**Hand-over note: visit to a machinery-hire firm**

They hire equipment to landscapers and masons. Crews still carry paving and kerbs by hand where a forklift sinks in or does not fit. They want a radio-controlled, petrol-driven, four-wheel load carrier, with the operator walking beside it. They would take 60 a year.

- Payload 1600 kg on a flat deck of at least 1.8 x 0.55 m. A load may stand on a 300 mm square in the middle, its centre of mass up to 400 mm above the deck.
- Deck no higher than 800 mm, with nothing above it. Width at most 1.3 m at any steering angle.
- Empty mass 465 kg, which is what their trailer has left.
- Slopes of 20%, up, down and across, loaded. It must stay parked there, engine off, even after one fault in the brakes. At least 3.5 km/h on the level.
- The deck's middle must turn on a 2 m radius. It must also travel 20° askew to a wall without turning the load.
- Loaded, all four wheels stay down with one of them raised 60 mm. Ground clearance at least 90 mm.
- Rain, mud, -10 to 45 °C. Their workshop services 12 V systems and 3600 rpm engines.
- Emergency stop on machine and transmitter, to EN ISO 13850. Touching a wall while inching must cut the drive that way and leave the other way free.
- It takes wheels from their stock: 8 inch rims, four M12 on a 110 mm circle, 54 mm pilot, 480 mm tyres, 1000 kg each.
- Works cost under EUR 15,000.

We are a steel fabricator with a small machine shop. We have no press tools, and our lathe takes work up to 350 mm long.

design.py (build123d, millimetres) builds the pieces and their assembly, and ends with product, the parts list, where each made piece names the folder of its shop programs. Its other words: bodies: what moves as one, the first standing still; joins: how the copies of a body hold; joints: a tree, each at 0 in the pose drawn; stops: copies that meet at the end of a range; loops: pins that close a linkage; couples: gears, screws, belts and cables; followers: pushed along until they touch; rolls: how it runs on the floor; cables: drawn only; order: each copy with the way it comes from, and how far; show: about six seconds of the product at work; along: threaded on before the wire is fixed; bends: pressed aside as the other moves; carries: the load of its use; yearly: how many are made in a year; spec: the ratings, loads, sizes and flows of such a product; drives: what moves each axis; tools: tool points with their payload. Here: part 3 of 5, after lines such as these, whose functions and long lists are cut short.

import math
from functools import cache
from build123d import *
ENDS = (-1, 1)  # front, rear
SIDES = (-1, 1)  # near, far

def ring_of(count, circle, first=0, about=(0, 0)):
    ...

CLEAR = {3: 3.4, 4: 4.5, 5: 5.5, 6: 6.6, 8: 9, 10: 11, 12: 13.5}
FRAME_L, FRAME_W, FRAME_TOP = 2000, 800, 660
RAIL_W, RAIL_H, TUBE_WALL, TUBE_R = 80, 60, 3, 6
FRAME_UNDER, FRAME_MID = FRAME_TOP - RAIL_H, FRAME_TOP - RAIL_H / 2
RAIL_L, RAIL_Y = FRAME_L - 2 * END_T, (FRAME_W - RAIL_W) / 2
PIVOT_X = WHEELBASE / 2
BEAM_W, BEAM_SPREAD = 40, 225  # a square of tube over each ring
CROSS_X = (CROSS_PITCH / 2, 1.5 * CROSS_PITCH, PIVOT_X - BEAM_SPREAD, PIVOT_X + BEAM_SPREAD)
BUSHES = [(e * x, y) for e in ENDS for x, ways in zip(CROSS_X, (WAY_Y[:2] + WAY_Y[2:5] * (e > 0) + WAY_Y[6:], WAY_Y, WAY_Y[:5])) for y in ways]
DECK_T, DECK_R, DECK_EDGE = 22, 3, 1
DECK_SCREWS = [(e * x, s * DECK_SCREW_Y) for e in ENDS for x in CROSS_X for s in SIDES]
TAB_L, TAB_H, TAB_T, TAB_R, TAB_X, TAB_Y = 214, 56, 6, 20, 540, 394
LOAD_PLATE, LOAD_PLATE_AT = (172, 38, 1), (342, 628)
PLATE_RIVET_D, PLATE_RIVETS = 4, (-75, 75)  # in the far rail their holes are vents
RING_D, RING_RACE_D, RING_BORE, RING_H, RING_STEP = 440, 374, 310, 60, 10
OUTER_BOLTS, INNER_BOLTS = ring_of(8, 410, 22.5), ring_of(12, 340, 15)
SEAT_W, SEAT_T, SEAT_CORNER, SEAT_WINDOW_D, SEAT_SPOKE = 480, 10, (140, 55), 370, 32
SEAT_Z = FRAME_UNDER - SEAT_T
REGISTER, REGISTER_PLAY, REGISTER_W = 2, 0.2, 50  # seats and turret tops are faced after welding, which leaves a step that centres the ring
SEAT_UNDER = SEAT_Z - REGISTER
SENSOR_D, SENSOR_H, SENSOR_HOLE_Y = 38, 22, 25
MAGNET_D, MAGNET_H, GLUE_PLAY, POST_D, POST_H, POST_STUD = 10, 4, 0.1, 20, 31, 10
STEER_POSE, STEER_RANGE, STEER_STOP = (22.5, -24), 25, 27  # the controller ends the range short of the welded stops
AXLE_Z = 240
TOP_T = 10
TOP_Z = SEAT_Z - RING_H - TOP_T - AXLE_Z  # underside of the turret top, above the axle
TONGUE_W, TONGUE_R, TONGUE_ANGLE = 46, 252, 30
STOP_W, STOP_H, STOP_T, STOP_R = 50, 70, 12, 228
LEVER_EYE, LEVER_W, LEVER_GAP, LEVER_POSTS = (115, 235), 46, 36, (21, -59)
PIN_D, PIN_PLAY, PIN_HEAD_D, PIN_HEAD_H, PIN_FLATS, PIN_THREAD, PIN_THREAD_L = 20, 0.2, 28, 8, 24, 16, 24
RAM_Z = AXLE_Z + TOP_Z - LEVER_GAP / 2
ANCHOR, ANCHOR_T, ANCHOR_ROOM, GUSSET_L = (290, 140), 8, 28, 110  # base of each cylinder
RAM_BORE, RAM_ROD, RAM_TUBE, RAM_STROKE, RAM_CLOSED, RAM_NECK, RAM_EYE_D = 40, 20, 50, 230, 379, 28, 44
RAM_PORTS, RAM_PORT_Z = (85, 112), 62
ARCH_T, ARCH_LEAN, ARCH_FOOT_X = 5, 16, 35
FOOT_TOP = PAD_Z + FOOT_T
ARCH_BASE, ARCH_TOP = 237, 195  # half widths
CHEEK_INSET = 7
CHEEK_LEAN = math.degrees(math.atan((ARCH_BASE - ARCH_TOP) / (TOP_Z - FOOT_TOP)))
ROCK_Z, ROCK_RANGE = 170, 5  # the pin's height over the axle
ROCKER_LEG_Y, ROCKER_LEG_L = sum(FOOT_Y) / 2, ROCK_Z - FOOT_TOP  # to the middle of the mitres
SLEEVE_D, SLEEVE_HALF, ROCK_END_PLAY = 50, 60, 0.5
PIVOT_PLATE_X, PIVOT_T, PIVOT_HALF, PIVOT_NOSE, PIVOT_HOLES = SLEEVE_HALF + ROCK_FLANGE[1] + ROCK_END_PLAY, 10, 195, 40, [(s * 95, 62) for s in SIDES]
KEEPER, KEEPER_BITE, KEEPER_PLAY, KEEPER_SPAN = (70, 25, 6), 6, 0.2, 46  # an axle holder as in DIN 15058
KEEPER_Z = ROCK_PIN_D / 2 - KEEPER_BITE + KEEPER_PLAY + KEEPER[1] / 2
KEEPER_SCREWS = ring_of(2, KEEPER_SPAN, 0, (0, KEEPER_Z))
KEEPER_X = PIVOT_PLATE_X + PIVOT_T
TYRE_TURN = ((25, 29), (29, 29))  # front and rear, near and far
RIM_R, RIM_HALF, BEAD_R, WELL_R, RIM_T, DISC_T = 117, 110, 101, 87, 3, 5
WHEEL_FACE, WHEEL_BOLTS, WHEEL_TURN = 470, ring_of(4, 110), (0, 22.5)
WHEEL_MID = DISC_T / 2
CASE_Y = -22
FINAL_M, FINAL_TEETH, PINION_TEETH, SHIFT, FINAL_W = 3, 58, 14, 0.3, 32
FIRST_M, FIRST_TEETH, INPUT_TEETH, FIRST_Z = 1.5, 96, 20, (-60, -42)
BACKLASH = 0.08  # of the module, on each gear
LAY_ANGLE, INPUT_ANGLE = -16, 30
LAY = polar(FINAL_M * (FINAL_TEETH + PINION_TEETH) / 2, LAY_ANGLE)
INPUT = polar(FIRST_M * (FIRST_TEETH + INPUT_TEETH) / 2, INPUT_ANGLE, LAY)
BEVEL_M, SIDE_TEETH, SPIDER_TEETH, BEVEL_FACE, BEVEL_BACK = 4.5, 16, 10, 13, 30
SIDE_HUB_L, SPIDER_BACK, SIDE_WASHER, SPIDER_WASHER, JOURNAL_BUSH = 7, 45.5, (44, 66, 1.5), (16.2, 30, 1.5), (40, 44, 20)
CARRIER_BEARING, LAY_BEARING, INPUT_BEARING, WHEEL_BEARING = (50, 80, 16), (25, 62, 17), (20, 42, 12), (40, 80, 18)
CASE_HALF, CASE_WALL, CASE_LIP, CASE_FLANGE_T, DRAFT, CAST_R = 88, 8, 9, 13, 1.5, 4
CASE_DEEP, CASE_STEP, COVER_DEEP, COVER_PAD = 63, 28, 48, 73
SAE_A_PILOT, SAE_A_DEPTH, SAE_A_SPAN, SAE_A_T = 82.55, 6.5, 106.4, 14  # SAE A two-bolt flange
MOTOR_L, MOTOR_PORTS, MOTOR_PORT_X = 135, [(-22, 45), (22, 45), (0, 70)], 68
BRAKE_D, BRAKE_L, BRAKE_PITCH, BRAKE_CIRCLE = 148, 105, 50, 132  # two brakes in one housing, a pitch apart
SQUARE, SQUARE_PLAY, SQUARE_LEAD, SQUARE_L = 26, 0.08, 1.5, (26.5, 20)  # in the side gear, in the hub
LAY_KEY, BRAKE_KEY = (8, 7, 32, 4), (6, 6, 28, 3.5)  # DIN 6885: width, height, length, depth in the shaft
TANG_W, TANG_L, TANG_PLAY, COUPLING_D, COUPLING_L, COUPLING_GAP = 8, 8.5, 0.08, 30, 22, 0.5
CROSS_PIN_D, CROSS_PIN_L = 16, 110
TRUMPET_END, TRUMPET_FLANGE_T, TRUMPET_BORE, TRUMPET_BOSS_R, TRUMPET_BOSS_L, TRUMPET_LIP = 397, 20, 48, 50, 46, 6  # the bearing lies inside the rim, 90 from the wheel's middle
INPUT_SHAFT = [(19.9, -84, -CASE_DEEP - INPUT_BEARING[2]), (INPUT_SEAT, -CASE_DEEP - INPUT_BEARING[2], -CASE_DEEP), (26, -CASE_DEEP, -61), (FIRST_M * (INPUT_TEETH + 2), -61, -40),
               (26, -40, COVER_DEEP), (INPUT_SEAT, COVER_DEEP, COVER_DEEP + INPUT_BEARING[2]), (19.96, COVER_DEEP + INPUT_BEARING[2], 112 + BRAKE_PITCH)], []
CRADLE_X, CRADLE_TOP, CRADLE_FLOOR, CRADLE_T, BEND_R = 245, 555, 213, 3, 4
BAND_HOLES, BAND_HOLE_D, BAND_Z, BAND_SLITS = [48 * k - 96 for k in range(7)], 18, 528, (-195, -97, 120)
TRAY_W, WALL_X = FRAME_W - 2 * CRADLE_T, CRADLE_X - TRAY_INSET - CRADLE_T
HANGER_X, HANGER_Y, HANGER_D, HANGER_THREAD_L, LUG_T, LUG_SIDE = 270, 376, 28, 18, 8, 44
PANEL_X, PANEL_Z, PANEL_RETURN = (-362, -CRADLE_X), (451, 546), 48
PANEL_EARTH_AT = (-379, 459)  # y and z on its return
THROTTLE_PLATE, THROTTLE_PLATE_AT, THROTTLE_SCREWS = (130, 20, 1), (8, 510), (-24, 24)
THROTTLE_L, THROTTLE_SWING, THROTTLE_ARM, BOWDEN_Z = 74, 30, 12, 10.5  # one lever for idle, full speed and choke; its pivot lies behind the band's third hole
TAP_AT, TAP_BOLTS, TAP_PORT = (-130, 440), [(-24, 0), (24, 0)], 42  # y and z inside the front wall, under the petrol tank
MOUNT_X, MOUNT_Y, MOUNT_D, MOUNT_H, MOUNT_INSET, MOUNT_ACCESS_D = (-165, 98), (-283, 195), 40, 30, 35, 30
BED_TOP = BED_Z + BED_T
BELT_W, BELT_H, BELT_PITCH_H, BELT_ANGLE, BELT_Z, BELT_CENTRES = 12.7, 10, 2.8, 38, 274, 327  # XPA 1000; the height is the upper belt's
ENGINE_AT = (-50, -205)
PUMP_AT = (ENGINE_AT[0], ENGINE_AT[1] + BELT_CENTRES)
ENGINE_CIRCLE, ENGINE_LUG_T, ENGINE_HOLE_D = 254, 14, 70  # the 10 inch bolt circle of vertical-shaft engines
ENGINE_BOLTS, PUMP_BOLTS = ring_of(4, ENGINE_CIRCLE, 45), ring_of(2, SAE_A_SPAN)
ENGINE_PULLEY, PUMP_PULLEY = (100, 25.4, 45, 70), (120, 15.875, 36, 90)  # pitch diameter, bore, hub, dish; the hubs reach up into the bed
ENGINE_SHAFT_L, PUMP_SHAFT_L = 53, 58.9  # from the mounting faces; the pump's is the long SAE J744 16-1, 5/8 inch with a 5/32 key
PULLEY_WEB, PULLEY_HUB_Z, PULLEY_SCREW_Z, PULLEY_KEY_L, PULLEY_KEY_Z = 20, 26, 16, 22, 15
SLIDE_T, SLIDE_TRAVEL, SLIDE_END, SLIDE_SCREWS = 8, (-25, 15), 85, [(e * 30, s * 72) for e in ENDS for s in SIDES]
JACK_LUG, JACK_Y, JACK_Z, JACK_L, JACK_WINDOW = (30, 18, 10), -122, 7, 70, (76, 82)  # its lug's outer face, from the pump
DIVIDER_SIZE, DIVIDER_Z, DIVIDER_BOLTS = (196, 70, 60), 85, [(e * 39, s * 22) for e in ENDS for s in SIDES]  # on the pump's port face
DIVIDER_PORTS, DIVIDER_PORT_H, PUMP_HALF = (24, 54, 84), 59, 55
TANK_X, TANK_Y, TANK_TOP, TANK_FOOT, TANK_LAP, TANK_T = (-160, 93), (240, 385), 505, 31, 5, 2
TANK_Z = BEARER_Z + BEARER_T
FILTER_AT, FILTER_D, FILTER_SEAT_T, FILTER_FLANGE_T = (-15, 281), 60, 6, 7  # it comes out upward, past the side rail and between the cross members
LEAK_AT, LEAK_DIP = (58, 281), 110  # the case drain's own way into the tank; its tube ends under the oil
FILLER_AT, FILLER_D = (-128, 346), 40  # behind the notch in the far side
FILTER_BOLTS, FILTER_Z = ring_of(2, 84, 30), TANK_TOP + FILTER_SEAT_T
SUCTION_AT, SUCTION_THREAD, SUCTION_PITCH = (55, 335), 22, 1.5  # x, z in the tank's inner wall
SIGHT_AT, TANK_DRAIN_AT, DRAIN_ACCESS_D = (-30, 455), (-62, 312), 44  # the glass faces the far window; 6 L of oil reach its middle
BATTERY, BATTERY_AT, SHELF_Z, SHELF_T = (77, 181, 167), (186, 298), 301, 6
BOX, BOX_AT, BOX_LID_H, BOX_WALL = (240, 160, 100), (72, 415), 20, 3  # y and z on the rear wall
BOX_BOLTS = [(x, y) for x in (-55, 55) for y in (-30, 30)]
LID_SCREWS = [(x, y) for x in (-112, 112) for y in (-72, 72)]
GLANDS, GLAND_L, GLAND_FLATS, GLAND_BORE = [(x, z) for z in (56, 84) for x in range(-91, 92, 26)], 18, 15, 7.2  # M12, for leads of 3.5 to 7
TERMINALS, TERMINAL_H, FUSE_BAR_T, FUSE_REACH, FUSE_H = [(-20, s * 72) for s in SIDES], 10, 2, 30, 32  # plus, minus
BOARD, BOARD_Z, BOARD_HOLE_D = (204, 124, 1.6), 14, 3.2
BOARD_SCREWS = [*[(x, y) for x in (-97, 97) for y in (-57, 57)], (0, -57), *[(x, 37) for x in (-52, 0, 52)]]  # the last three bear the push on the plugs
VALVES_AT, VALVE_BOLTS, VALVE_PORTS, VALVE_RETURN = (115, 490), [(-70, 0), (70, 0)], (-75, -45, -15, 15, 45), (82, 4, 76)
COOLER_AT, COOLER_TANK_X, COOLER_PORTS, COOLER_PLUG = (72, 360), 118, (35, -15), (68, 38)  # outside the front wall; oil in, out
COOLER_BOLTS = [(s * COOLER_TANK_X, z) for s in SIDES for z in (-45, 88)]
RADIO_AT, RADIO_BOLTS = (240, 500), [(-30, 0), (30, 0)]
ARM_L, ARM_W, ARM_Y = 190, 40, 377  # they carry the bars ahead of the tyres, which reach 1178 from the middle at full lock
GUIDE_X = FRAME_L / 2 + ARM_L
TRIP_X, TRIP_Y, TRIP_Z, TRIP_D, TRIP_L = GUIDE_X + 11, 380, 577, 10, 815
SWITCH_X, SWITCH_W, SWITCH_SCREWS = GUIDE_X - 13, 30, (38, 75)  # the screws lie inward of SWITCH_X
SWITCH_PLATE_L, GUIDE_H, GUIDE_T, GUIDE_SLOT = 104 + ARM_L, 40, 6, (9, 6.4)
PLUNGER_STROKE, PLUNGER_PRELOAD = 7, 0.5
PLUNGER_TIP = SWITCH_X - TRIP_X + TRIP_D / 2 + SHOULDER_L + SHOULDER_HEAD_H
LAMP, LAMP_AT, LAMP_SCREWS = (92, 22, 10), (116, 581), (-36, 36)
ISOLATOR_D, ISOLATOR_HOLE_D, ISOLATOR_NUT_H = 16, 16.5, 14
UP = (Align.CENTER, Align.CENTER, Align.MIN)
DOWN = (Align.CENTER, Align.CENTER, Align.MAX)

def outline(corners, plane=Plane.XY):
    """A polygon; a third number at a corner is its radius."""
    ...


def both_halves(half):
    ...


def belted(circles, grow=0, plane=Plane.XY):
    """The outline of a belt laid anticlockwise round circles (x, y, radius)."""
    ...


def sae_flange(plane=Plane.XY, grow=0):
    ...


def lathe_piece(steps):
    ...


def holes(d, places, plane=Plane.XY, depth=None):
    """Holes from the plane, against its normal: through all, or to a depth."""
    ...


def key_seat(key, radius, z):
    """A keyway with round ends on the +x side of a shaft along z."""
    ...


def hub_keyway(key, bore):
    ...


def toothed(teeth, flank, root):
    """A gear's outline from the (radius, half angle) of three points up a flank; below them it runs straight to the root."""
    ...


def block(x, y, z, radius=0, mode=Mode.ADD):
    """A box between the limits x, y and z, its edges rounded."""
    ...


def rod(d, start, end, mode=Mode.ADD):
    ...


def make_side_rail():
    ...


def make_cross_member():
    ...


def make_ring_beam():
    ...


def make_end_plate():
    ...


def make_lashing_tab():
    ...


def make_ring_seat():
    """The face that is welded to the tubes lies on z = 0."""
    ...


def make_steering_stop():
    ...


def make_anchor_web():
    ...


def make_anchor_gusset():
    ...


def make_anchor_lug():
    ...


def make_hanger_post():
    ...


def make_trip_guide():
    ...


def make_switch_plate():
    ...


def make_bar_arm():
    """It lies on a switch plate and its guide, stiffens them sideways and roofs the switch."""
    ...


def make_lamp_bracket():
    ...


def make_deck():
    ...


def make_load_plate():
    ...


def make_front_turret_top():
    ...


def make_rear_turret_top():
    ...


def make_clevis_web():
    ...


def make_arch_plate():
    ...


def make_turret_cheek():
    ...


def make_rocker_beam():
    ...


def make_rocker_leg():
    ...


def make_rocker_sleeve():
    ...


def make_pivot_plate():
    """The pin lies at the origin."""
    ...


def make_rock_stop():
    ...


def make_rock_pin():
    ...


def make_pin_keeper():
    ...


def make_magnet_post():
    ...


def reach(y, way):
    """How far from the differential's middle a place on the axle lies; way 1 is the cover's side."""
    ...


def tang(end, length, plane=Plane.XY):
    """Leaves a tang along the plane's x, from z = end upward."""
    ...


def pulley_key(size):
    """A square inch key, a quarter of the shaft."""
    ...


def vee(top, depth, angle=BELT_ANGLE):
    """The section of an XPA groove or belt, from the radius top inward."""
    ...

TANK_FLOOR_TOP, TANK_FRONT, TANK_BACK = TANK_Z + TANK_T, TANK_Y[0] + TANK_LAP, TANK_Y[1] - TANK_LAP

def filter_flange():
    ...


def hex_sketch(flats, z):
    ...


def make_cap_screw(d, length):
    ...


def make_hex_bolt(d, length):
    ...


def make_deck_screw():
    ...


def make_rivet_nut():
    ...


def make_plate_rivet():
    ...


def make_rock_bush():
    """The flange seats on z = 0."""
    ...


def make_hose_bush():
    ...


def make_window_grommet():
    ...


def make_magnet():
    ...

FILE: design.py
@cache
def make_tyre_valve():
    """Along +z from the rim's well, toward the hub."""
    with BuildPart() as valve:
        revolve(outline([(0, -3), (8, -3), (8, 0), (5.5, 0), (5.5, RIM_T + 0.5), (7, RIM_T + 0.5), (4.5, 12), (4.5, 22, 1), (0, 22)], Plane.XZ), Axis.Z)
    return valve.part


def bevel_teeth(teeth, mate):
    """Straight bevel teeth of 25 degrees, the apex at the origin; the corners of their toe and heel come with them."""
    cone, length = math.atan2(teeth, mate), BEVEL_M * math.hypot(teeth, mate) / 2
    base, tip, root = math.asin(math.sin(cone) * math.cos(math.radians(25))), cone + math.atan(0.8 * BEVEL_M / length), cone - math.atan(BEVEL_M / length)

    def unrolled(angle):
        return math.acos(min(math.cos(angle) / math.cos(base), 1)) / math.sin(base) - math.acos(min(math.tan(base) / math.tan(angle), 1))

    foot = max(base, root)
    flank = [(math.tan(a), math.degrees((math.pi / 2 - BACKLASH) / teeth + unrolled(cone) - unrolled(a))) for a in (foot, 0.55 * foot + 0.45 * tip, tip)]
    sections = [Pos(0, 0, z) * toothed(teeth, [(r * z, half) for r, half in flank], math.tan(root) * z) for z in (10, 50)]
    return sections, [[(d * math.sin(a), d * math.cos(a)) for a in (root - 0.02, tip + 0.02)] for d in (length - BEVEL_FACE, length)]


@cache
def make_side_gear():
    sections, (toe, heel) = bevel_teeth(SIDE_TEETH, SPIDER_TEETH)
    with BuildPart() as gear:
        loft(sections, ruled=True)
        revolve(outline([(0, toe[0][1]), *toe, *heel[::-1], (heel[0][0] - 3, BEVEL_BACK), (0, BEVEL_BACK)], Plane.XZ), Axis.Z, mode=Mode.INTERSECT)
        add(lathe_piece(([(JOURNAL_BUSH[1] - 0.1, BEVEL_BACK - 1, BEVEL_BACK + SIDE_HUB_L)], [])))  # it runs in the carrier, and keeps the gear centred while the shaft is out
        Box(SQUARE, SQUARE, BEVEL_BACK + SIDE_HUB_L, align=UP, mode=Mode.SUBTRACT)
        with BuildSketch(Plane.XY.offset(BEVEL_BACK + SIDE_HUB_L)):
            Rectangle(SQUARE + 2 * SQUARE_LEAD, SQUARE + 2 * SQUARE_LEAD)
        extrude(amount=-SQUARE_LEAD, taper=45, mode=Mode.SUBTRACT)
    return gear.part


@cache
def make_spider_gear():
    sections, (toe, heel) = bevel_teeth(SPIDER_TEETH, SIDE_TEETH)
    with BuildPart() as gear:
        loft(sections, ruled=True)
        revolve(outline([(0, toe[0][1]), *toe, *heel[::-1], (SPIDER_WASHER[1] / 2, heel[0][1] + 2), (SPIDER_WASHER[1] / 2, SPIDER_BACK), (0, SPIDER_BACK)], Plane.XZ), Axis.Z, mode=Mode.INTERSECT)
        holes(CROSS_PIN_D, [(0, 0)])
    return gear.part


def nipple(d, start, end):
    """A hose fitting: its hexagon and its sleeve."""
    way = Vector(end) - Vector(start)
    extrude(Plane(start, z_dir=way) * hex_sketch(d + 3, 0), way.length / 2)
    rod(d, start, end)


@cache
def make_drive_motor():
    """The flange lies on z = 0, the body along +z."""
    with BuildPart() as motor:
        extrude(sae_flange(Plane.XY.rotated((0, 0, 90))), SAE_A_T)
        Cylinder(SAE_A_PILOT / 2 - 0.03, SAE_A_DEPTH - 0.3, align=DOWN)
        block((-46, 46), (-40, 40), (SAE_A_T - 4, 95), 12)
        block((-42, 42), (-38, 38), (80, MOTOR_L), 16)
        for y, z in MOTOR_PORTS:
            nipple(18 if y else 14, (-40, y, z), (-MOTOR_PORT_X, y, z))
        rod(14, (0, 0, 115), (-56, 0, 115))  # pulse sensor
        holes(CLEAR[10], ring_of(2, SAE_A_SPAN, 90))
        revolve(outline([(0, -10), (COUPLING_D / 2 + 1, -10), (COUPLING_D / 2 + 1, 11), (9.05, 11), (9.05, 30), (25.2, 30), (25.2, 70.4), (0, 70.4)], Plane.XZ), Axis.Z, mode=Mode.SUBTRACT)
    return motor.part


COUPLING_Z = INPUT_SHAFT[0][0][1] + TANG_L - COUPLING_GAP


@cache
def make_motor_shaft():
    end = COUPLING_L - COUPLING_Z - CASE_HALF + COUPLING_GAP - TANG_L
    with BuildPart() as shaft:
        revolve(outline([(0, end), (9, end), (9, 30.2), (25, 30.2), (25, 70.2), (0, 70.2)], Plane.XZ), Axis.Z)
        tang(end, TANG_L, Plane.XY.rotated((0, 0, 90)))
    return shaft.part


@cache
def make_motor_coupling():
    with BuildPart() as coupling:
        Cylinder(COUPLING_D / 2, COUPLING_L, align=DOWN)
        Box(COUPLING_D, TANG_W, TANG_L, align=DOWN, mode=Mode.SUBTRACT)
        with Locations((0, 0, -COUPLING_L)):
            Box(TANG_W, COUPLING_D, TANG_L, align=UP, mode=Mode.SUBTRACT)
    return coupling.part


@cache
def make_brake():
    """Two brakes, each with coil, springs and armature plate, under one dust cover; the inner disc rubs on the case cover's pad, the outer one on the inner brake's back."""
    with BuildPart() as brake:
        revolve(outline([(23, 10.1), (70, 10.1), (70, 0), (BRAKE_D / 2, 0), (BRAKE_D / 2, BRAKE_L, 1), (0, BRAKE_L), (0, BRAKE_L - 3), (23, BRAKE_L - 3),
                         (23, BRAKE_PITCH + 10.1), (58, BRAKE_PITCH + 10.1), (58, BRAKE_PITCH), (23, BRAKE_PITCH)], Plane.XZ), Axis.Z)
        with Locations(*ring_of(3, BRAKE_CIRCLE, 30)):
            Cylinder(5.5, 20, align=UP)
        rod(12, (60, 0, 38), (BRAKE_D / 2 + 8, 0, 38))
        rod(6, (12, -64, 5), (12, -80, 5), Mode.SUBTRACT)  # lets out oil from a worn shaft seal
        holes(6.4, ring_of(3, BRAKE_CIRCLE, 30))
    return brake.part


@cache
def make_brake_disc():
    """One of the two discs, on its own hub."""
    bore = INPUT_BEARING[0]
    with BuildPart() as disc:
        revolve(outline([(bore / 2, 2), (22, 2), (22, 0.05), (57, 0.05), (57, 10.05), (22, 10.05), (22, 35), (bore / 2, 35)], Plane.XZ), Axis.Z)
        hub_keyway(BRAKE_KEY, bore)
    return disc.part


# ======== Bought units: steering
RACE_Z, BALL_R = RING_H / 2, 7


@cache
def make_slewing_outer():
    bore = RING_RACE_D / 2 + 1
    with BuildPart() as ring:
        revolve(outline([(bore, RING_STEP), (RING_D / 2, RING_STEP, 1), (RING_D / 2, RING_H), (bore, RING_H)], Plane.XZ), Axis.Z)
        with Locations((0, 0, RACE_Z)):
            Torus(RING_RACE_D / 2, BALL_R + 0.05, mode=Mode.SUBTRACT)
        holes(12, OUTER_BOLTS, Plane.XY.offset(RING_H), 26)
        nipple(6, (RING_D / 2 - 2, 0, RACE_Z), (RING_D / 2 + 12, 0, RACE_Z))
    return ring.part


@cache
def make_slewing_inner():
    """With the row of balls and the lower lip seal."""
    rim = RING_RACE_D / 2 - 1
    with BuildPart() as ring:
        revolve(outline([(RING_BORE / 2, 0), (rim, 0), (rim, 5), (rim + 7, RING_STEP - 1), (rim + 7, RING_STEP - 0.1), (rim, RING_STEP - 2), (rim, RING_H - RING_STEP), (RING_BORE / 2, RING_H - RING_STEP)], Plane.XZ), Axis.Z)
        with Locations((0, 0, RACE_Z)):
            Torus(RING_RACE_D / 2, BALL_R)
        holes(10, INNER_BOLTS, Plane.XY.offset(22), 22)
    return ring.part


@cache
def make_angle_sensor():
    with BuildPart() as sensor:
        with BuildSketch():
            SlotCenterToCenter(2 * SENSOR_HOLE_Y, 14, rotation=90)
        extrude(amount=6)
        Cylinder(SENSOR_D / 2, SENSOR_H, align=UP)
        rod(9, (0, 0, 11), (SENSOR_D / 2 + 10, 0, 11))
        holes(CLEAR[5], [(0, s * SENSOR_HOLE_Y) for s in SIDES])
    return sensor.part


def ram_eye(x):
    """A spherical bearing with its spacers."""
    with Locations((x, 0, 0)):
        Cylinder(RAM_EYE_D / 2, 18)
        Cylinder(14, LEVER_GAP - 0.6)
        Cylinder(PIN_D / 2, LEVER_GAP, mode=Mode.SUBTRACT)


RAM_GLAND = RAM_CLOSED - 62


@cache
def make_ram_barrel():
    with BuildPart() as barrel:
        block((12, RAM_NECK), (-14, 14), (-9, 9))
        ram_eye(0)
        rod(RAM_TUBE, (RAM_NECK, 0, 0), (RAM_GLAND, 0, 0))
        block((RAM_PORTS[0] - 16, RAM_PORTS[1] + 16), (-16, 16), (15, 46), 2)  # load-holding valve
        for x in RAM_PORTS:
            nipple(12, (x, 0, 44), (x, 0, RAM_PORT_Z))
        rod(RAM_BORE, (RAM_NECK + 8, 0, 0), (RAM_NECK + 28 + RAM_STROKE, 0, 0), Mode.SUBTRACT)
        rod(RAM_ROD + 0.1, (RAM_NECK + 8, 0, 0), (RAM_GLAND, 0, 0), Mode.SUBTRACT)
    return barrel.part


@cache
def make_ram_rod():
    with BuildPart() as piston:
        rod(RAM_BORE - 0.1, (RAM_NECK + 8, 0, 0), (RAM_NECK + 28, 0, 0))
        rod(RAM_ROD, (RAM_NECK + 8, 0, 0), (RAM_CLOSED - 15, 0, 0))
        nipple(22, (RAM_CLOSED - 54, 0, 0), (RAM_CLOSED - 30, 0, 0))
        ram_eye(RAM_CLOSED)
    return piston.part


# ======== Bought units: power; the engine's and the pump's mounting faces lie on z = 0
PUMP_Z = BED_TOP + SLIDE_T
STARTER_AT, SOLENOID_AT, FUEL_CAP_AT = (38, -140), (-25, -146), (-92, -160)
EARTH_STUD, ENGINE_PLUG, REGULATOR_OUT = (0, 106, 50), (0, 106, 110), (-102, 20, 70)
PUMP_INLET, PUMP_OUTLET, PUMP_DRAIN = (30, 56, 195), (0, -60, 195), (68, 0, 170)
CONTROL_ARM_AT, CONTROL_ARM_POST = (100, 72, 95), 8  # beside the carburettor: it sets the governor, and past full speed shuts the choke
SHIELD_X, SHIELD_Y, SHIELD_Z, OUTLET_AT = (102, 278), (-180, -98), (5, 154), (199, 114)


def pulley_shaft(size, length, top, face):
    """face: the height at which its unit is mounted."""
    rod(size[1] - 0.02, (0, 0, -length), (0, 0, top))
    rod(70, (0, 0, top - 40), (0, 0, top - 20))
    key_seat(pulley_key(size), size[1] / 2, BELT_Z + PULLEY_KEY_Z - face)


def shaft_room(size, top):
    rod(size[1] + 0.06, (0, 0, -SLIDE_T), (0, 0, top + 1), Mode.SUBTRACT)
    rod(71, (0, 0, top - 40.2), (0, 0, top - 19.8), Mode.SUBTRACT)


@cache
def make_engine_block():
    arm_x, arm_y, arm_z = CONTROL_ARM_AT
    cable = arm_x + THROTTLE_ARM, arm_y + CONTROL_ARM_POST
    with BuildPart() as engine:
        revolve(outline([(0, 0), (100, 0), (100, 22, 3), (92, 26, 4), (92, 155), (0, 155)], Plane.XZ), Axis.Z)
        with BuildSketch():
            for turn in (-45, 45):
                SlotCenterToCenter(ENGINE_CIRCLE, 24, rotation=turn)
        extrude(amount=ENGINE_LUG_T)
        block((60, 215), (-44, 44), (44, 142))
        for k in range(8):
            block((105 + 14 * k, 109 + 14 * k), (-62, 62), (30, 155))
        block((205, 252), (-46, 46), (42, 144), 10)  # valve cover
        rod(30, (190, -40, 85), (190, SHIELD_Y[1] - 4, 85))  # exhaust stub
        block((SHIELD_X[0] + 4, SHIELD_X[1] - 4), (SHIELD_Y[0] + 4, SHIELD_Y[1]), (SHIELD_Z[0] + 4, SHIELD_Z[1] - 4), 10)  # silencer
        rod(26, (OUTLET_AT[0], SHIELD_Y[0], OUTLET_AT[1]), (OUTLET_AT[0], SHIELD_Y[0] + 40, OUTLET_AT[1]), Mode.SUBTRACT)
        rod(34, (180, 40, 95), (180, 90, 95))  # carburettor
        block((125, 245), (80, 150), (45, 150), 12)  # air cleaner
        block((arm_x - 12, arm_x + 24), (arm_y - 12, arm_y), (42, arm_z + 14))  # control plate, with the arm's pivot and the cable's clamp
        rod(6, CONTROL_ARM_AT, (arm_x, arm_y + 4, arm_z))
        rod(11, (arm_x, arm_y + 3.4, arm_z), (arm_x, arm_y + 6, arm_z))
        block((cable[0] - 6, cable[0] + 6), (arm_y, cable[1] + 6), (42, 54))
        rod(5.2, (*cable, 42), (*cable, 54), Mode.SUBTRACT)
        block((-112, -80), (-10, 50), (REGULATOR_OUT[2], 135), 3)  # rectifier and regulator
        rod(18, (-85, -40, 30), (-100, -135, 160))  # oil filler
        rod(28, (-100, -135, 160), (-102, -145, 175))
        for at, d in ((EARTH_STUD, 8), (ENGINE_PLUG, 14)):
            nipple(d, (0.8 * at[0], 0.8 * at[1], at[2]), at)
        holes(8, ENGINE_BOLTS, Plane.XY.offset(ENGINE_LUG_T), ENGINE_LUG_T)
        shaft_room(ENGINE_PULLEY, 130)
    return engine.part


@cache
def make_crankshaft():
    with BuildPart() as shaft:
        pulley_shaft(ENGINE_PULLEY, ENGINE_SHAFT_L, 130, BED_TOP)
    return shaft.part


@cache
def make_control_arm():
    """It turns about z."""
    with BuildPart() as arm:
        extrude(belted([(0, 0, 8), (THROTTLE_ARM, 0, 5)], plane=Plane.XY.offset(0.2)), 3)
        rod(8, (THROTTLE_ARM, 0, 3), (THROTTLE_ARM, 0, CONTROL_ARM_POST + 4))
        holes(6.1, [(0, 0)])
    return arm.part


@cache
def make_fan_cover():
    """With the recoil starter and the fuel tank."""
    with BuildPart() as cover:
        revolve(outline([(0, 155), (148, 155), (148, 255, 22), (92, 258), (84, 285, 8), (0, 285)], Plane.XZ), Axis.Z)
        extrude(outline([(60, -120), (262, -76, 20), (262, 76, 20), (60, 120)], Plane.XY.offset(155)), 34)
        block((-183, -38), (-186, 150), (192, 240), 12)
        with Locations(*[Rot(0, 0, 20 * k) * Pos(58, 0, 285) for k in range(18)]):
            Box(32, 7, 8, mode=Mode.SUBTRACT)
        revolve(outline([(84, 271), (92, 271), (92, 275), (84, 275)], Plane.XZ), Axis.Z, mode=Mode.SUBTRACT)  # seam of the recoil starter
        for at in ring_of(4, 204, 45):  # its screws
            nipple(9, (*at, 254), (*at, 276))
    return cover.part


@cache
def make_fuel_cap():
    with BuildPart() as cap:
        revolve(outline([(0, 0), (24, 0), (24, 6, 2), (0, 9)], Plane.XZ), Axis.Z)
        block((-17, 17), (-5, 5), (2, 21), 4)
    return cap.part


@cache
def make_starter():
    with BuildPart() as starter:
        with Locations(STARTER_AT):
            add(lathe_piece(([(64, 4, 12), (68, 12, 106), (72, 106, 112), (66, 112, 125)], [])))
        extrude(belted([(*STARTER_AT, 33), (-10, -138, 24)], plane=Plane.XY.offset(122)), 33)
        rod(38, (*SOLENOID_AT, 74), (*SOLENOID_AT, 104))
        rod(24, (*SOLENOID_AT, 100), (*SOLENOID_AT, 125))
        rod(8, (*SOLENOID_AT, 64), (*SOLENOID_AT, 74))
        with Locations(STARTER_AT):
            add(lathe_piece(([(70, 12, 20)], [])))  # seam of the end cap
        for at in ring_of(2, 70, 20, STARTER_AT):  # tie bolts
            rod(6, (*at, 10), (*at, 124))
            nipple(7, (*at, 104), (*at, 118))
    return starter.part


@cache
def make_silencer_shield():
    (x0, x1), (y0, y1), (z0, z1) = SHIELD_X, SHIELD_Y, SHIELD_Z
    face = Plane.XZ.offset(-y0)
    with BuildPart() as shield:
        block(SHIELD_X, (y0, y1 + 20), SHIELD_Z, 13)
        block((x0 + 4, x1 - 4), (y0 + 4, y1 + 40), (z0 + 4, z1 - 4), 10, Mode.SUBTRACT)
        block(SHIELD_X, (y1 - 14, y1 + 20), SHIELD_Z, mode=Mode.SUBTRACT)
        block((x0 + 6, x1 - 6), (y0 - 1, y0 + 2), (114, z1 - 8), mode=Mode.SUBTRACT)
        with Locations(face.location * Pos(*OUTLET_AT, -2)):
            Cone(39, 33, 5, align=UP)
            Cylinder(20, 9, align=UP)
        for ends in ((x0 + 8, OUTLET_AT[0] - 36), (OUTLET_AT[0] + 36, x1 - 8)):  # the pressed bead beside the outlet
            block(ends, (y0 - 2, y0 + 2), (108, 115), 1.5)
        holes(28, [OUTLET_AT], face)
        with BuildSketch(face):
            with Locations(*[(OUTLET_AT[0] + 53 * i, 20 + 13 * j) for i in (-1, 0, 1) for j in range(3)], (256, 131)):
                SlotOverall(31, 5)
        extrude(amount=-5, mode=Mode.SUBTRACT)
        for x, z in ((136, 68), (255, 76)):  # screws in their dimples
            rod(26, (x, y0, z), (x, y0 + 2.5, z), Mode.SUBTRACT)
            nipple(7, (x, y0 + 3, z), (x, y0 - 4, z))
        nipple(7, (257, y0 + 14, z0 + 2), (257, y0 + 14, z0 - 5))  # and one underneath
    return shield.part


PORT_FACE = Plane((0, -PUMP_HALF, DIVIDER_Z), (1, 0, 0), (0, -1, 0))


@cache
def make_pump():
    """A swashplate pump with its control coils, and the steering pump on its back."""
    with BuildPart() as pump:
        extrude(sae_flange(), SAE_A_T)
        Cylinder(SAE_A_PILOT / 2, SAE_A_DEPTH, align=DOWN)
        rod(84, (0, 0, 0), (0, 0, 45))
        block((-56, 56), (-PUMP_HALF, PUMP_HALF), (42, 150), 8)
        block((-40, 40), (-42, 42), (140, 225), 10)
        for side in SIDES:
            rod(36, (side * 24, 50, 110), (side * 24, 100, 110))
        block((-14, 14), (40, 70), (181, 209), 2)  # inlet of charge and steering pump
        nipple(20, (12, *PUMP_INLET[1:]), PUMP_INLET)
        nipple(14, (0, -40, PUMP_OUTLET[2]), PUMP_OUTLET)
        block((50, PUMP_DRAIN[0] + 13), (-13, 13), (118, 146), 2)  # the case drains at its top, and so stays full
        nipple(19, (*PUMP_DRAIN[:2], 144), PUMP_DRAIN)
        holes(CLEAR[10], PUMP_BOLTS, Plane.XY.offset(SAE_A_T), SAE_A_T)
        holes(8, DIVIDER_BOLTS, PORT_FACE, 24)
        shaft_room(PUMP_PULLEY, 110)
    return pump.part


@cache
def make_flow_divider():
    """Its port face lies on z = 0, y is up. Toward each axle: forward line, drain, reverse line."""
    x, y, z = DIVIDER_SIZE
    with BuildPart() as divider:
        block((-x / 2, x / 2), (-y / 2, y / 2), (0, z), 2)
        for side in SIDES:
            for across, d in zip(DIVIDER_PORTS, (18, 14, 18)):
                nipple(d, (side * across, y / 2 - 2, z / 2), (side * across, DIVIDER_PORT_H, z / 2))
            nipple(22, (side * (x / 2 - 2), 0, z / 2), (side * (x / 2 + 12), 0, z / 2))  # the dividing and the flushing cartridge
        holes(CLEAR[8], DIVIDER_BOLTS)
    return divider.part


@cache
def make_pump_shaft():
    with BuildPart() as shaft:
        pulley_shaft(PUMP_PULLEY, PUMP_SHAFT_L, 110, PUMP_Z)
    return shaft.part


@cache
def make_belt():
    # It keeps one section all round, though its flanks close up on the engine's pulley
    r1, r2 = ENGINE_PULLEY[0] / 2, PUMP_PULLEY[0] / 2
    path = belted([(0, 0, r1), (0, BELT_CENTRES, r2)]).wire()
    with BuildPart() as belt:
        sweep(outline(vee(r1 + BELT_PITCH_H, BELT_H), Plane((0, 0, 0), (0, -1, 0), (-1, 0, 0))), path)
    return belt.part


@cache
def make_engine_mount():
    r = MOUNT_D / 2
    with BuildPart() as mount:
        revolve(outline([(4, 0), (r, 0), (r, 2), (r - 1.5, MOUNT_H / 2, 40), (r, MOUNT_H - 2), (r, MOUNT_H), (4, MOUNT_H), (4, MOUNT_H + 18), (0, MOUNT_H + 18), (0, 13), (4, 13)], Plane.XZ), Axis.Z)
    return mount.part


@cache
def make_return_filter():
    with BuildPart() as piece:
        Cylinder(FILTER_D / 2, 130, align=DOWN)
        extrude(filter_flange(), FILTER_FLANGE_T)
        revolve(outline([(0, 0), (33, 0), (33, 42, 6), (0, 46)], Plane.XZ), Axis.Z)
        nipple(16, (-30, 0, 24), (-52, 0, 24))
        holes(CLEAR[6], FILTER_BOLTS)
        rod(10, (0, 0, 24), (-52, 0, 24), Mode.SUBTRACT)
        rod(24, (0, 0, 34), (0, 0, -130), Mode.SUBTRACT)
    return piece.part


@cache
def make_filler_cap():
    with BuildPart() as cap:
        revolve(outline([(0, -14), (19, -14), (FILLER_D / 2 + 0.5, -TANK_T - 1), (FILLER_D / 2 + 0.5, -TANK_T), (FILLER_D / 2, -TANK_T), (FILLER_D / 2, 0), (28, 0), (28, 30, 6), (0, 32)], Plane.XZ), Axis.Z)
    return cap.part


@cache
def make_tank_elbow(dip=0):
    with BuildPart() as elbow:
        Cylinder(SUCTION_THREAD / 2, 14, align=DOWN)
        if dip:
            Cylinder(9, dip, align=DOWN)
        block((-14, 14), (-14, 14), (0, 34), 2)
        nipple(21, (0, 12, 19), (0, 36, 19))
        rod(16, (0, 0, -14 - dip), (0, 0, 29), Mode.SUBTRACT)
        rod(15, (0, 0, 19), (0, 36, 19), Mode.SUBTRACT)
    return elbow.part


# Units on the cradle's walls: z = 0 on the wall, y up
@cache
def make_valve_block():
    with BuildPart() as valves:
        block((-95, 95), (-32, 32), (0, 62), 2)
        for side in SIDES:
            block((side * 45 - 22, side * 45 + 22), (-22, 22), (58, 92), 3)
            rod(30, (side * 45, -52, 77), (side * 45, 52, 77))
        for x in VALVE_PORTS:
            nipple(12, (x, 30, 42), (x, 48, 42))
        nipple(15, (*VALVE_RETURN[:2], 60), VALVE_RETURN)
        nipple(12, (93, 0, 30), (107, 0, 30))  # socket for the coils' lead
        holes(8, VALVE_BOLTS, Plane.XY.offset(18), 18)
    return valves.part


COOLER_PORT_L = 21


@cache
def make_oil_cooler():
    """It lies on the wall's outer face, toward -z; its ports and its socket pass the wall."""
    with BuildPart() as cooler:
        for side in SIDES:
            block((side * COOLER_TANK_X - 12, side * COOLER_TANK_X + 12), (-100, 100), (-44, 0), 2)
        for k in range(14):
            block((-COOLER_TANK_X, COOLER_TANK_X), (14.5 * k - 96, 14.5 * k - 92), (-42, -2))
        block((-COOLER_TANK_X, COOLER_TANK_X), (-100, 100), (-46, -42))  # shroud
        revolve(outline([(0, -42), (94, -42), (94, -84), (0, -84)], Plane.XZ), Axis.Z, mode=Mode.SUBTRACT)
        revolve(outline([(94, -44), (98, -44), (98, -84), (94, -84)], Plane.XZ), Axis.Z)
        rod(76, (0, 0, -46), (0, 0, -88))  # fan motor
        with Locations(*[Rot(0, 0, 15 * k) * Pos(0, 0, -83) for k in range(12)]):  # guard
            Box(192, 3, 2)
        for up in COOLER_PORTS:
            nipple(15, (COOLER_TANK_X, up, -2), (COOLER_TANK_X, up, COOLER_PORT_L))
        rod(14, (*COOLER_PLUG, -10), (*COOLER_PLUG, 15))
        holes(8, COOLER_BOLTS, Plane.XY, 18)
    return cooler.part


# ======== Bought units: electrics
@cache
def make_battery():
    x, y, z = BATTERY
    with BuildPart() as battery:
        Box(x, y, z, align=UP)
        fillet(battery.edges().filter_by(Axis.Z), 4)
        for at in TERMINALS:
            rod(12, (*at, z), (*at, z + TERMINAL_H))
        holes(5, TERMINALS, Plane.XY.offset(z + TERMINAL_H), TERMINAL_H)
    return battery.part


@cache
def make_terminal_fuse(screw):
    """Its bar is screwed to a terminal at the origin; the fused lead leaves by the stud."""
    with BuildPart() as fuse:
        block((-8, FUSE_REACH), (-8, 8), (0, FUSE_BAR_T))
        block((FUSE_REACH - 11, FUSE_REACH + 11), (-11, 11), (0, 20), 2)
        nipple(8, (FUSE_REACH, 0, 19), (FUSE_REACH, 0, FUSE_H))
        holes(CLEAR[screw], [(0, 0)])
    return fuse.part


@cache
def make_control_box():
    x, y, z = BOX
    with BuildPart() as box:
        Box(x, y, z, align=UP)
        fillet(box.edges().filter_by(Axis.Z), 6)
        block((BOX_WALL - x / 2, x / 2 - BOX_WALL), (BOX_WALL - y / 2, y / 2 - BOX_WALL), (BOX_WALL, z), mode=Mode.SUBTRACT)
        for places, d, high in ((LID_SCREWS, 12, z), (BOARD_SCREWS, 7, BOARD_Z), (BOX_BOLTS, 12, BOARD_Z - 3)):
            with Locations(*places):
                Cylinder(d / 2, high, align=UP)
        for across, up in GLANDS:
            nipple(GLAND_FLATS - 3, (across, y / 2, up), (across, y / 2 + GLAND_L, up))
            rod(GLAND_BORE, (across, y / 2 - BOX_WALL, up), (across, y / 2 + GLAND_L, up), Mode.SUBTRACT)
        holes(4, LID_SCREWS, Plane.XY.offset(z), 14)
        holes(3, BOARD_SCREWS, Plane.XY.offset(BOARD_Z), 9)
        holes(4, BOX_BOLTS, Plane.XY.offset(10), 10)
    return box.part


@cache
def make_control_lid():
    x, y, _ = BOX
    with BuildPart() as lid:
        Box(x, y, BOX_LID_H, align=UP)
        fillet(lid.edges().filter_by(Axis.Z), 6)
        block((BOX_WALL - x / 2, x / 2 - BOX_WALL), (BOX_WALL - y / 2, y / 2 - BOX_WALL), (0, BOX_LID_H - BOX_WALL), mode=Mode.SUBTRACT)
        with Locations(*LID_SCREWS):
            Cylinder(6, BOX_LID_H, align=UP)
        holes(CLEAR[4], LID_SCREWS)
    return lid.part


@cache
def make_radio_receiver():
    with BuildPart() as radio:
        block((-48, 48), (-38, 38), (0, 36), 4)
        rod(9, (30, -30, 24), (30, -150, 24))  # aerial
        nipple(10, (-20, 36, 20), (-20, 48, 20))
        holes(4, RADIO_BOLTS, Plane.XY.offset(10), 10)
    return radio.part


@cache
def make_stop_button():
    """Collar on z = 0, contacts behind the panel."""
    with BuildPart() as body:
        revolve(outline([(0, -46), (11, -46), (11, -CRADLE_T - 6), (11, 0), (23, 0), (23, 1.5), (14.7, 1.5), (14.7, 8), (0, 8)], Plane.XZ), Axis.Z)
    return body.part


@cache
def make_stop_head():
    with BuildPart() as head:
        revolve(outline([(0, 8), (9, 8), (9, 15), (15, 16), (15, 26, 5), (0, 28)], Plane.XZ), Axis.Z)
    return head.part


@cache
def make_panel_part(d, collar, high):
    with BuildPart() as part:
        revolve(outline([(0, -24), (d / 2, -24), (d / 2, 0), (collar / 2, 0), (collar / 2, high, 1), (0, high + 1)], Plane.XZ), Axis.Z)
    return part.part


@cache
def make_panel_nut(d):
    with BuildPart() as nut:
        extrude(hex_sketch(d + 5, 0), 4)
        holes(d, [(0, 0)])
    return nut.part


@cache
def make_fuel_tap():
    with BuildPart() as tap:
        block((-32, 32), (-10, 10), (0, 20), 2)
        rod(16, (0, 0, 10), (0, 46, 10))  # solenoid
        for side in SIDES:
            rod(7, (side * 30, 0, 14), (side * TAP_PORT, 0, 14))
        holes(5, TAP_BOLTS, Plane.XY.offset(11), 11)
    return tap.part


THROTTLE_BOLTS = [(x, THROTTLE_PLATE_AT[1] - BAND_Z) for x in THROTTLE_SCREWS]


@cache
def make_throttle_control():
    """It lies behind the band, its pivot at the origin and y up; a bridge over the lever clamps the cable's sheath."""
    level = THROTTLE_BOLTS[0][1]
    with BuildPart() as control:
        extrude(outline(both_halves([(34, -35, 3), (34, level + 8, 6), (12, 14, 8)])), 3)
        with Locations(*THROTTLE_BOLTS):
            Cylinder(5, 12, align=UP)
        block(THROTTLE_SCREWS, (level - 5, level + 5), (7, 15))
        rod(6, (0, 0, -2), (0, 0, 7))
        rod(12, (0, 0, 6.4), (0, 0, 10))  # nut and friction washer
        nipple(7, (0, 0, 0), (0, 0, -3))
        holes(5, THROTTLE_BOLTS, Plane.XY.offset(10), 10)
        holes(5.2, [(THROTTLE_ARM, BOWDEN_Z)], Plane.XZ)
    return control.part


@cache
def make_throttle_lever():
    with BuildPart() as lever:
        with BuildSketch(Plane.XY.offset(3.2)):
            add(belted([(0, 0, 9), (THROTTLE_ARM, 0, 5)]))
            Rectangle(8, THROTTLE_L - 4, align=(Align.CENTER, Align.MAX))
        extrude(amount=3)
        block((-6, 6), (-THROTTLE_L, -45), (0.5, 7), 2)  # grip
        rod(8, (THROTTLE_ARM, 0, 6), (THROTTLE_ARM, 0, BOWDEN_Z + 4))
        holes(6.1, [(0, 0)])
    return lever.part


@cache
def make_trip_switch():
    """It lies along +x, behind its plunger."""
    with BuildPart() as switch:
        block((26, 100), (-SWITCH_W / 2, SWITCH_W / 2), (-20, 20), 3)
        block((14, 30), (-13, 13), (-14, 14), 2)
        nipple(22, (98, 0, 0), (132, 0, 0))
        holes(CLEAR[5], [(x, 0) for x in SWITCH_SCREWS], Plane.XZ)
        rod(10.1, (14, 0, 0), (22, 0, 0), Mode.SUBTRACT)
        rod(14.2, (22 - PLUNGER_PRELOAD, 0, 0), (25 - PLUNGER_PRELOAD + PLUNGER_STROKE, 0, 0), Mode.SUBTRACT)
    return switch.part

@cache
def make_trip_plunger():
    with BuildPart() as plunger:
        rod(10, (PLUNGER_TIP, 0, 0), (22, 0, 0))
        rod(14, (22, 0, 0), (25, 0, 0))
    return plunger.part


@cache
def make_lamp():
    with BuildPart() as lamp:
        with BuildSketch():
            SlotOverall(*LAMP[:2])
        extrude(amount=LAMP[2])
        fillet(lamp.edges().group_by(Axis.Z)[-1], 4)
        holes(CLEAR[3], [(x, 0) for x in LAMP_SCREWS])
    return lamp.part


ISOLATOR_TIP = RAIL_W + ISOLATOR_NUT_H


@cache
def make_isolator():
    """It bears on the rail's inner wall at z = 0; its long bush passes the rail."""
    with BuildPart() as isolator:
        block((-30, 30), (-22, 22), (-40, 0), 4)
        Cylinder(ISOLATOR_D / 2, ISOLATOR_TIP, align=UP)
        for side in SIDES:
            rod(15, (side * 16, 0, -38), (side * 16, 0, -54))
            block((-26, 26), sorted((side * 8.1, side * 11)), (-58, -38))  # barriers, between which the fuses' bars lie
        holes(8, [(side * 16, 0) for side in SIDES], Plane.XY.offset(-42), 12)
        revolve(outline([(0, -20.2), (10.2, -20.2), (10.2, -9.8), (4.05, -9.8), (4.05, ISOLATOR_TIP), (0, ISOLATOR_TIP)], Plane.XZ), Axis.Z, mode=Mode.SUBTRACT)
    return isolator.part


@cache
def make_isolator_spindle():
    with BuildPart() as spindle:
        rod(20, (0, 0, -20), (0, 0, -10))
        rod(8, (0, 0, -10), (0, 0, ISOLATOR_TIP + 1))
        block((-2.8, 2.8), (-2.8, 2.8), (ISOLATOR_TIP, ISOLATOR_TIP + 10))
    return spindle.part


@cache
def make_isolator_lever():
    with BuildPart() as lever:
        extrude(outline([(-9, -9, 5), (86, -7, 3), (86, 7, 3), (-9, 9, 5)]), 12)
        block((28, 74), (-3.5, 3.5), (10, 12), mode=Mode.SUBTRACT)
        block((-2.78, 2.78), (-2.78, 2.78), (0, 9), mode=Mode.SUBTRACT)
    return lever.part


# ======== Where things stand
X, Y, Z = (1, 0, 0), (0, 1, 0), (0, 0, 1)
FLIP = Rot(180, 0, 0)


def neg(way, sign=-1):
    return tuple(sign * v for v in way)


def place(origin, z=Z, x=None):
    return Plane(origin, x, z).location


def point(location, *at):
    return [round(v, 3) for v in (location * Pos(*at)).position]


def way_of(location, way):
    return [round(v, 5) for v in (Rot(*location.orientation) * Pos(*way)).position]


def meshed(teeth, turn, mate, line):
    """The turn at which a mate, lying in the direction line, meshes with a gear."""
    return line + 180 + 180 / mate - (turn - line) * teeth / mate


# +x of a seat or a bogie looks toward the middle of the machine
SEAT = {e: Pos(e * PIVOT_X, 0, 0) * Rot(0, 0, 90 + 90 * e) for e in ENDS}
BOGIE = {e: SEAT[e] * Pos(0, 0, AXLE_Z) * Rot(0, 0, angle) for e, angle in zip(ENDS, STEER_POSE)}
RING = {e: BOGIE[e] * Pos(0, 0, TOP_Z + TOP_T) for e in ENDS}
AXLE = {e: BOGIE[e] * Pos(0, CASE_Y, 0) * Rot(90, 0, 0) for e in ENDS}
LAY_TURN = meshed(FINAL_TEETH, 0, PINION_TEETH, LAY_ANGLE)
INPUT_TURN = meshed(FIRST_TEETH, LAY_TURN, INPUT_TEETH, INPUT_ANGLE)
LAY_AT = {e: AXLE[e] * Pos(*LAY) * Rot(0, 0, LAY_TURN) for e in ENDS}
INPUT_AT = {e: AXLE[e] * Pos(*INPUT) * Rot(0, 0, INPUT_TURN) for e in ENDS}
MOTOR_AT = {e: AXLE[e] * Pos(*INPUT, -CASE_HALF) * Rot(0, 180, 0) for e in ENDS}
BRAKE_AT = {e: AXLE[e] * Pos(*INPUT, COVER_PAD) for e in ENDS}
CORNERS = [(e, way) for e in ENDS for way in (1, -1)]  # way 1 is the cover's side
OUT = {(e, way): AXLE[e] * Rot(0, 90 - 90 * way, 0) for e, way in CORNERS}
FOOT = {(e, way): BOGIE[e] * Rot(0, 0, 90 + 90 * way) * Pos(0, 0, FOOT_TOP) * Rot(0, 180, 0) for e, way in CORNERS}
SPIN = {(e, way): OUT[e, way] * Rot(0, 0, WHEEL_TURN[e > 0]) for e, way in CORNERS}
WHEEL = {(e, way): SPIN[e, way] * Pos(0, 0, reach(WHEEL_FACE, way)) for e, way in CORNERS}
TYRE = {(e, way): Pos(point(WHEEL[e, way], 0, 0, WHEEL_MID)) * Rot(0, 0, STEER_POSE[e > 0]) * Rot(90, 0, 0) * Rot(0, 0, TYRE_TURN[e > 0][e * way > 0]) for e, way in CORNERS}
BEARING_Z = {way: reach(TRUMPET_END, way) - TRUMPET_LIP - WHEEL_BEARING[2] for way in SIDES}
SPIDER = {(e, way): AXLE[e] * place((0, 0, 0), neg(X, way), Y) for e, way in CORNERS}
ROCKER = BOGIE[1] * Pos(0, 0, ROCK_Z)
ROCK_AXIS = ROCKER * place((0, 0, 0), neg(X), neg(Y))

RAM_BASE = {e: (e * ANCHOR[0], ANCHOR[1], RAM_Z) for e in ENDS}
RAM_EYE = {e: point(BOGIE[e], LEVER_EYE[0], e * LEVER_EYE[1], RAM_Z - AXLE_Z) for e in ENDS}
RAM = {e: place(RAM_BASE[e], Z, Vector(RAM_EYE[e]) - Vector(RAM_BASE[e])) for e in ENDS}
RAM_OUT = {e: math.dist(RAM_BASE[e], RAM_EYE[e]) - RAM_CLOSED for e in ENDS}
PINS = [Pos(*at[e][:2], RAM_Z - LEVER_GAP / 2 - TOP_T) for at in (RAM_EYE, RAM_BASE) for e in ENDS]
CLEVIS, LEVER = BOGIE[-1] * Pos(LEVER_EYE[0], -LEVER_EYE[1], TOP_Z), BOGIE[1] * Pos(0, LEVER_EYE[1], TOP_Z - LEVER_GAP - TOP_T)

ENGINE, PUMP = Pos(*ENGINE_AT, BED_TOP), Pos(*PUMP_AT, PUMP_Z)
DIVIDER, JACK = PUMP * PORT_FACE.location, place((PUMP_AT[0], PUMP_AT[1] + JACK_Y, BED_TOP + JACK_Z), Y, neg(X))
PULLEYS = [(Pos(*ENGINE_AT, BELT_Z), ENGINE_PULLEY), (Pos(*PUMP_AT, BELT_Z), PUMP_PULLEY)]
VALVES, COOLER = place((-WALL_X, *VALVES_AT), X, Y), place((-WALL_X - CRADLE_T, *COOLER_AT), X, Y)
CONTROL = place((WALL_X, *BOX_AT), neg(X), neg(Y))
RADIO = place((WALL_X + CRADLE_T, *RADIO_AT), X, Y)
SUCTION = place((SUCTION_AT[0], TANK_FRONT, SUCTION_AT[1]), neg(Y), X)
TANK_DRAIN, SIGHT = place((*TANK_DRAIN_AT, TANK_Z), neg(Z), X), place((SIGHT_AT[0], TANK_BACK - TANK_T, SIGHT_AT[1]), neg(Y), X)
LEAK = place((*LEAK_AT, TANK_TOP), Z, neg(X))
TAP, THROTTLE = place((-WALL_X, *TAP_AT), X, Y), place((0, CRADLE_T - FRAME_W / 2, BAND_Z), Y, neg(X))
CONTROL_ARM = ENGINE * place(CONTROL_ARM_AT, Y, X)
TRIP = {(e, s): Pos(e * SWITCH_X, s * TRIP_Y, TRIP_Z) * Rot(0, 0, 90 + 90 * e) for e in ENDS for s in SIDES}
LAMP_PLACE = place((-PIVOT_X - SEAT_W / 2 - CRADLE_T, *LAMP_AT), neg(X), neg(Y))
PANEL_EARTH = place((PANEL_X[0], *PANEL_EARTH_AT), neg(X), Y)
ISOLATOR = place((0, RAIL_W - FRAME_W / 2, FRAME_MID), neg(Y), X)
BATTERY_TOP = SHELF_Z + SHELF_T + BATTERY[2]
PLUS, MINUS = [(BATTERY_AT[0] + x, BATTERY_AT[1] + y, BATTERY_TOP + TERMINAL_H) for x, y in TERMINALS]
FUSES = [place(PLUS, Z, Y), *[place(point(ISOLATOR, s * 16, 0, -54), Y, neg(X, s)) for s in SIDES]]  # on the battery, on the isolator's switched stud and on its live one


def on_side(x, z, out=0):
    """On the near side's outer face."""
    return place((x, -FRAME_W / 2 - out, z), neg(Y), X)


def keyed(shaft, key, radius, z):
    return shaft * place((radius - key[3], 0, z), X, Z)


def arch_place(way):
    sin, cos = math.sin(math.radians(ARCH_LEAN)), math.cos(math.radians(ARCH_LEAN))
    return Rot(0, 0, 90 + 90 * way) * place((-ARCH_FOOT_X, 0, FOOT_TOP), (cos, 0, sin), Y)


def cheek_place(way):
    sin, cos = math.sin(math.radians(CHEEK_LEAN)), math.cos(math.radians(CHEEK_LEAN))
    return Rot(0, 0, 90 + 90 * way) * place((0, CHEEK_INSET + ARCH_T - ARCH_BASE, FOOT_TOP), (0, -cos, sin), X)


def upright(x, y, z, way, thickness):
    """A plate that hangs in the xz plane, from y to y + thickness, its own x toward way."""
    return place((x, y + thickness * (way > 0), z), (0, -way, 0), (way, 0, 0))


def bearing_places(at, bearing):
    return [at[e] * Pos(0, 0, z) for e in ENDS for z in (-CASE_DEEP - bearing[2], COVER_DEEP)]


if __name__ == "__main__":
    assembly = Compound(children=[
        *[Pos(0, s * RAIL_Y, FRAME_MID) * Rot(0, 0, 90 + 90 * s) * make_side_rail() for s in SIDES],  # Side rail
        *[Pos(e * x, 0, FRAME_MID) * Rot(0, 0, 90) * make_cross_member() for e in ENDS for x in CROSS_X],  # Cross member
        *[place((x - math.copysign(BEAM_W / 2, x), y, FRAME_MID), (x, 0, 0), Y) * make_hose_bush() for x, y in BUSHES],  # Hose bush
        *[Pos(e * PIVOT_X, s * BEAM_SPREAD, FRAME_MID) * make_ring_beam() for e in ENDS for s in SIDES],  # Ring beam
        *[place((e * RAIL_L / 2, 0, FRAME_MID), neg(X, e), Y) * make_end_plate() for e in ENDS],  # End plate
        *[upright(e * TAB_X, s * (TAB_Y - TAB_T / 2) - TAB_T / 2, FRAME_UNDER, e, TAB_T) * make_lashing_tab() for e in ENDS for s in SIDES],  # Lashing tab
        *[SEAT[e] * Pos(0, 0, FRAME_UNDER) * FLIP * make_ring_seat() for e in ENDS],  # Ring seat
        *[Pos(e * PIVOT_X, 0, 0) * Rot(0, 0, e * TONGUE_ANGLE - s * STEER_STOP) * upright(s * TONGUE_W / 2, STOP_R, SEAT_UNDER, s, STOP_T) * make_steering_stop() for e in ENDS for s in SIDES],  # Steering stop
        *[upright(e * (ANCHOR[0] - ANCHOR_ROOM), ANCHOR[1] + ANCHOR_ROOM, FRAME_UNDER, e, ANCHOR_T) * make_anchor_web() for e in ENDS],  # Anchor web
        *[place((e * (ANCHOR[0] - ANCHOR_ROOM - ANCHOR_T / 2) + ANCHOR_T / 2, ANCHOR[1] + ANCHOR_ROOM + ANCHOR_T, FRAME_UNDER), neg(X), neg(Y)) * make_anchor_gusset() for e in ENDS],  # Anchor gusset
        *[Pos(*RAM_BASE[e]) * Pos(0, 0, z) * Rot(0, 0, 45 * e - 135) * make_anchor_lug() for e in ENDS for z in (LEVER_GAP / 2, -LEVER_GAP / 2 - TOP_T)],  # Anchor lug
        *[Pos(e * HANGER_X, s * HANGER_Y, CRADLE_TOP) * make_hanger_post() for e in ENDS for s in SIDES],  # Hanger post
        *[place((e * GUIDE_X, s * TRIP_Y, TRIP_Z), neg(X, -e), neg(Y, -e)) * make_trip_guide() for e, s in TRIP],  # Trip guide
        *[upright(e * SWITCH_X, s * (TRIP_Y - (SWITCH_W + GUIDE_T) / 2) - GUIDE_T / 2, TRIP_Z, -e, GUIDE_T) * make_switch_plate() for e, s in TRIP],  # Switch plate
        *[Pos(e * (GUIDE_X - ARM_L / 2), s * ARM_Y, FRAME_UNDER) * make_bar_arm() for e, s in TRIP],  # Bar arm
        LAMP_PLACE * Pos(0, 0, -CRADLE_T) * make_lamp_bracket(),  # Lamp bracket-1
        *[Pos(x, y, FRAME_TOP) * make_rivet_nut() for x, y in DECK_SCREWS],  # Rivet nut
        Pos(0, 0, FRAME_TOP) * make_deck(),  # Deck-1
        *[Pos(x, y, FRAME_TOP + DECK_T) * make_deck_screw() for x, y in DECK_SCREWS],  # Deck screw
        on_side(*LOAD_PLATE_AT) * make_load_plate(),  # Load plate-1
        *[on_side(*LOAD_PLATE_AT, LOAD_PLATE[2]) * Pos(x, 0) * make_plate_rivet() for x in PLATE_RIVETS],  # Plate rivet

        *[SEAT[e] * Pos(0, 0, SEAT_Z - RING_H) * make_slewing_outer() for e in ENDS],  # Slewing ring outer
        *[RING[e] * make_slewing_inner() for e in ENDS],  # Slewing ring inner
        *[SEAT[e] * Pos(*p, FRAME_UNDER) * make_cap_screw(12, 30) for e in ENDS for p in OUTER_BOLTS],  # Seat screw
        *[BOGIE[e] * Pos(*p, TOP_Z) * FLIP * make_hex_bolt(10, 25) for e in ENDS for p in INNER_BOLTS],  # Ring bolt
        *[SEAT[e] * Pos(0, 0, SEAT_UNDER) * FLIP * make_angle_sensor() for e in ENDS],  # Steering angle sensor
        *[SEAT[e] * Pos(0, s * SENSOR_HOLE_Y, SEAT_UNDER - 6) * FLIP * make_cap_screw(5, 16) for e in ENDS for s in SIDES],  # Sensor screw
        *[RING[e] * Pos(0, 0, REGISTER) * make_magnet_post() for e in ENDS],  # Magnet post
        *[RING[e] * Pos(0, 0, REGISTER + POST_H - MAGNET_H) * make_magnet() for e in ENDS],  # Sensor magnet
        RING[-1] * Pos(0, 0, -TOP_T) * make_front_turret_top(),  # Front turret top-1
        RING[1] * Pos(0, 0, -TOP_T) * make_rear_turret_top(),  # Rear turret top-1
        *[RING[e] * Pos(0, 0, -TOP_T) * make_window_grommet() for e in ENDS],  # Window grommet
        CLEVIS * place((-ANCHOR_ROOM, ANCHOR_ROOM, 0), neg(X), neg(Y)) * make_clevis_web(),  # Clevis web-1
        CLEVIS * Pos(0, 0, -LEVER_GAP - TOP_T) * Rot(0, 0, -90) * make_anchor_lug(),  # Anchor lug-5
        *[BOGIE[-1] * arch_place(way) * make_arch_plate() for way in SIDES],  # Arch plate
        *[BOGIE[-1] * cheek_place(way) * make_turret_cheek() for way in SIDES],  # Turret cheek
        *[ROCK_AXIS * Pos(0, 0, z) * make_pivot_plate() for z in (-KEEPER_X, PIVOT_PLATE_X)],  # Pivot plate
        *[ROCKER * upright(0, y, 0, 1, PIVOT_T) * make_rock_stop() for y in (-PIVOT_HALF, PIVOT_HALF - PIVOT_T)],  # Rock stop
        ROCK_AXIS * make_rock_pin(),  # Rock pin-1
        ROCK_AXIS * Pos(0, KEEPER_Z, KEEPER_X) * make_pin_keeper(),  # Pin keeper-1
        *[ROCK_AXIS * Pos(*p, KEEPER_X + KEEPER[2]) * make_cap_screw(8, 16) for p in KEEPER_SCREWS],  # Keeper screw with thread lock
        ROCKER * Rot(0, 0, 90) * make_rocker_beam(),  # Rocker beam-1
        *[BOGIE[1] * place((0, s * ROCKER_LEG_Y, FOOT_TOP), neg(Y, s), Z) * make_rocker_leg() for s in SIDES],  # Rocker leg
        ROCK_AXIS * make_rocker_sleeve(),  # Rocker sleeve-1
        *[ROCK_AXIS * Rot(0, 90 - 90 * s, 0) * Pos(0, 0, SLEEVE_HALF) * make_rock_bush() for s in SIDES],  # Rock bush
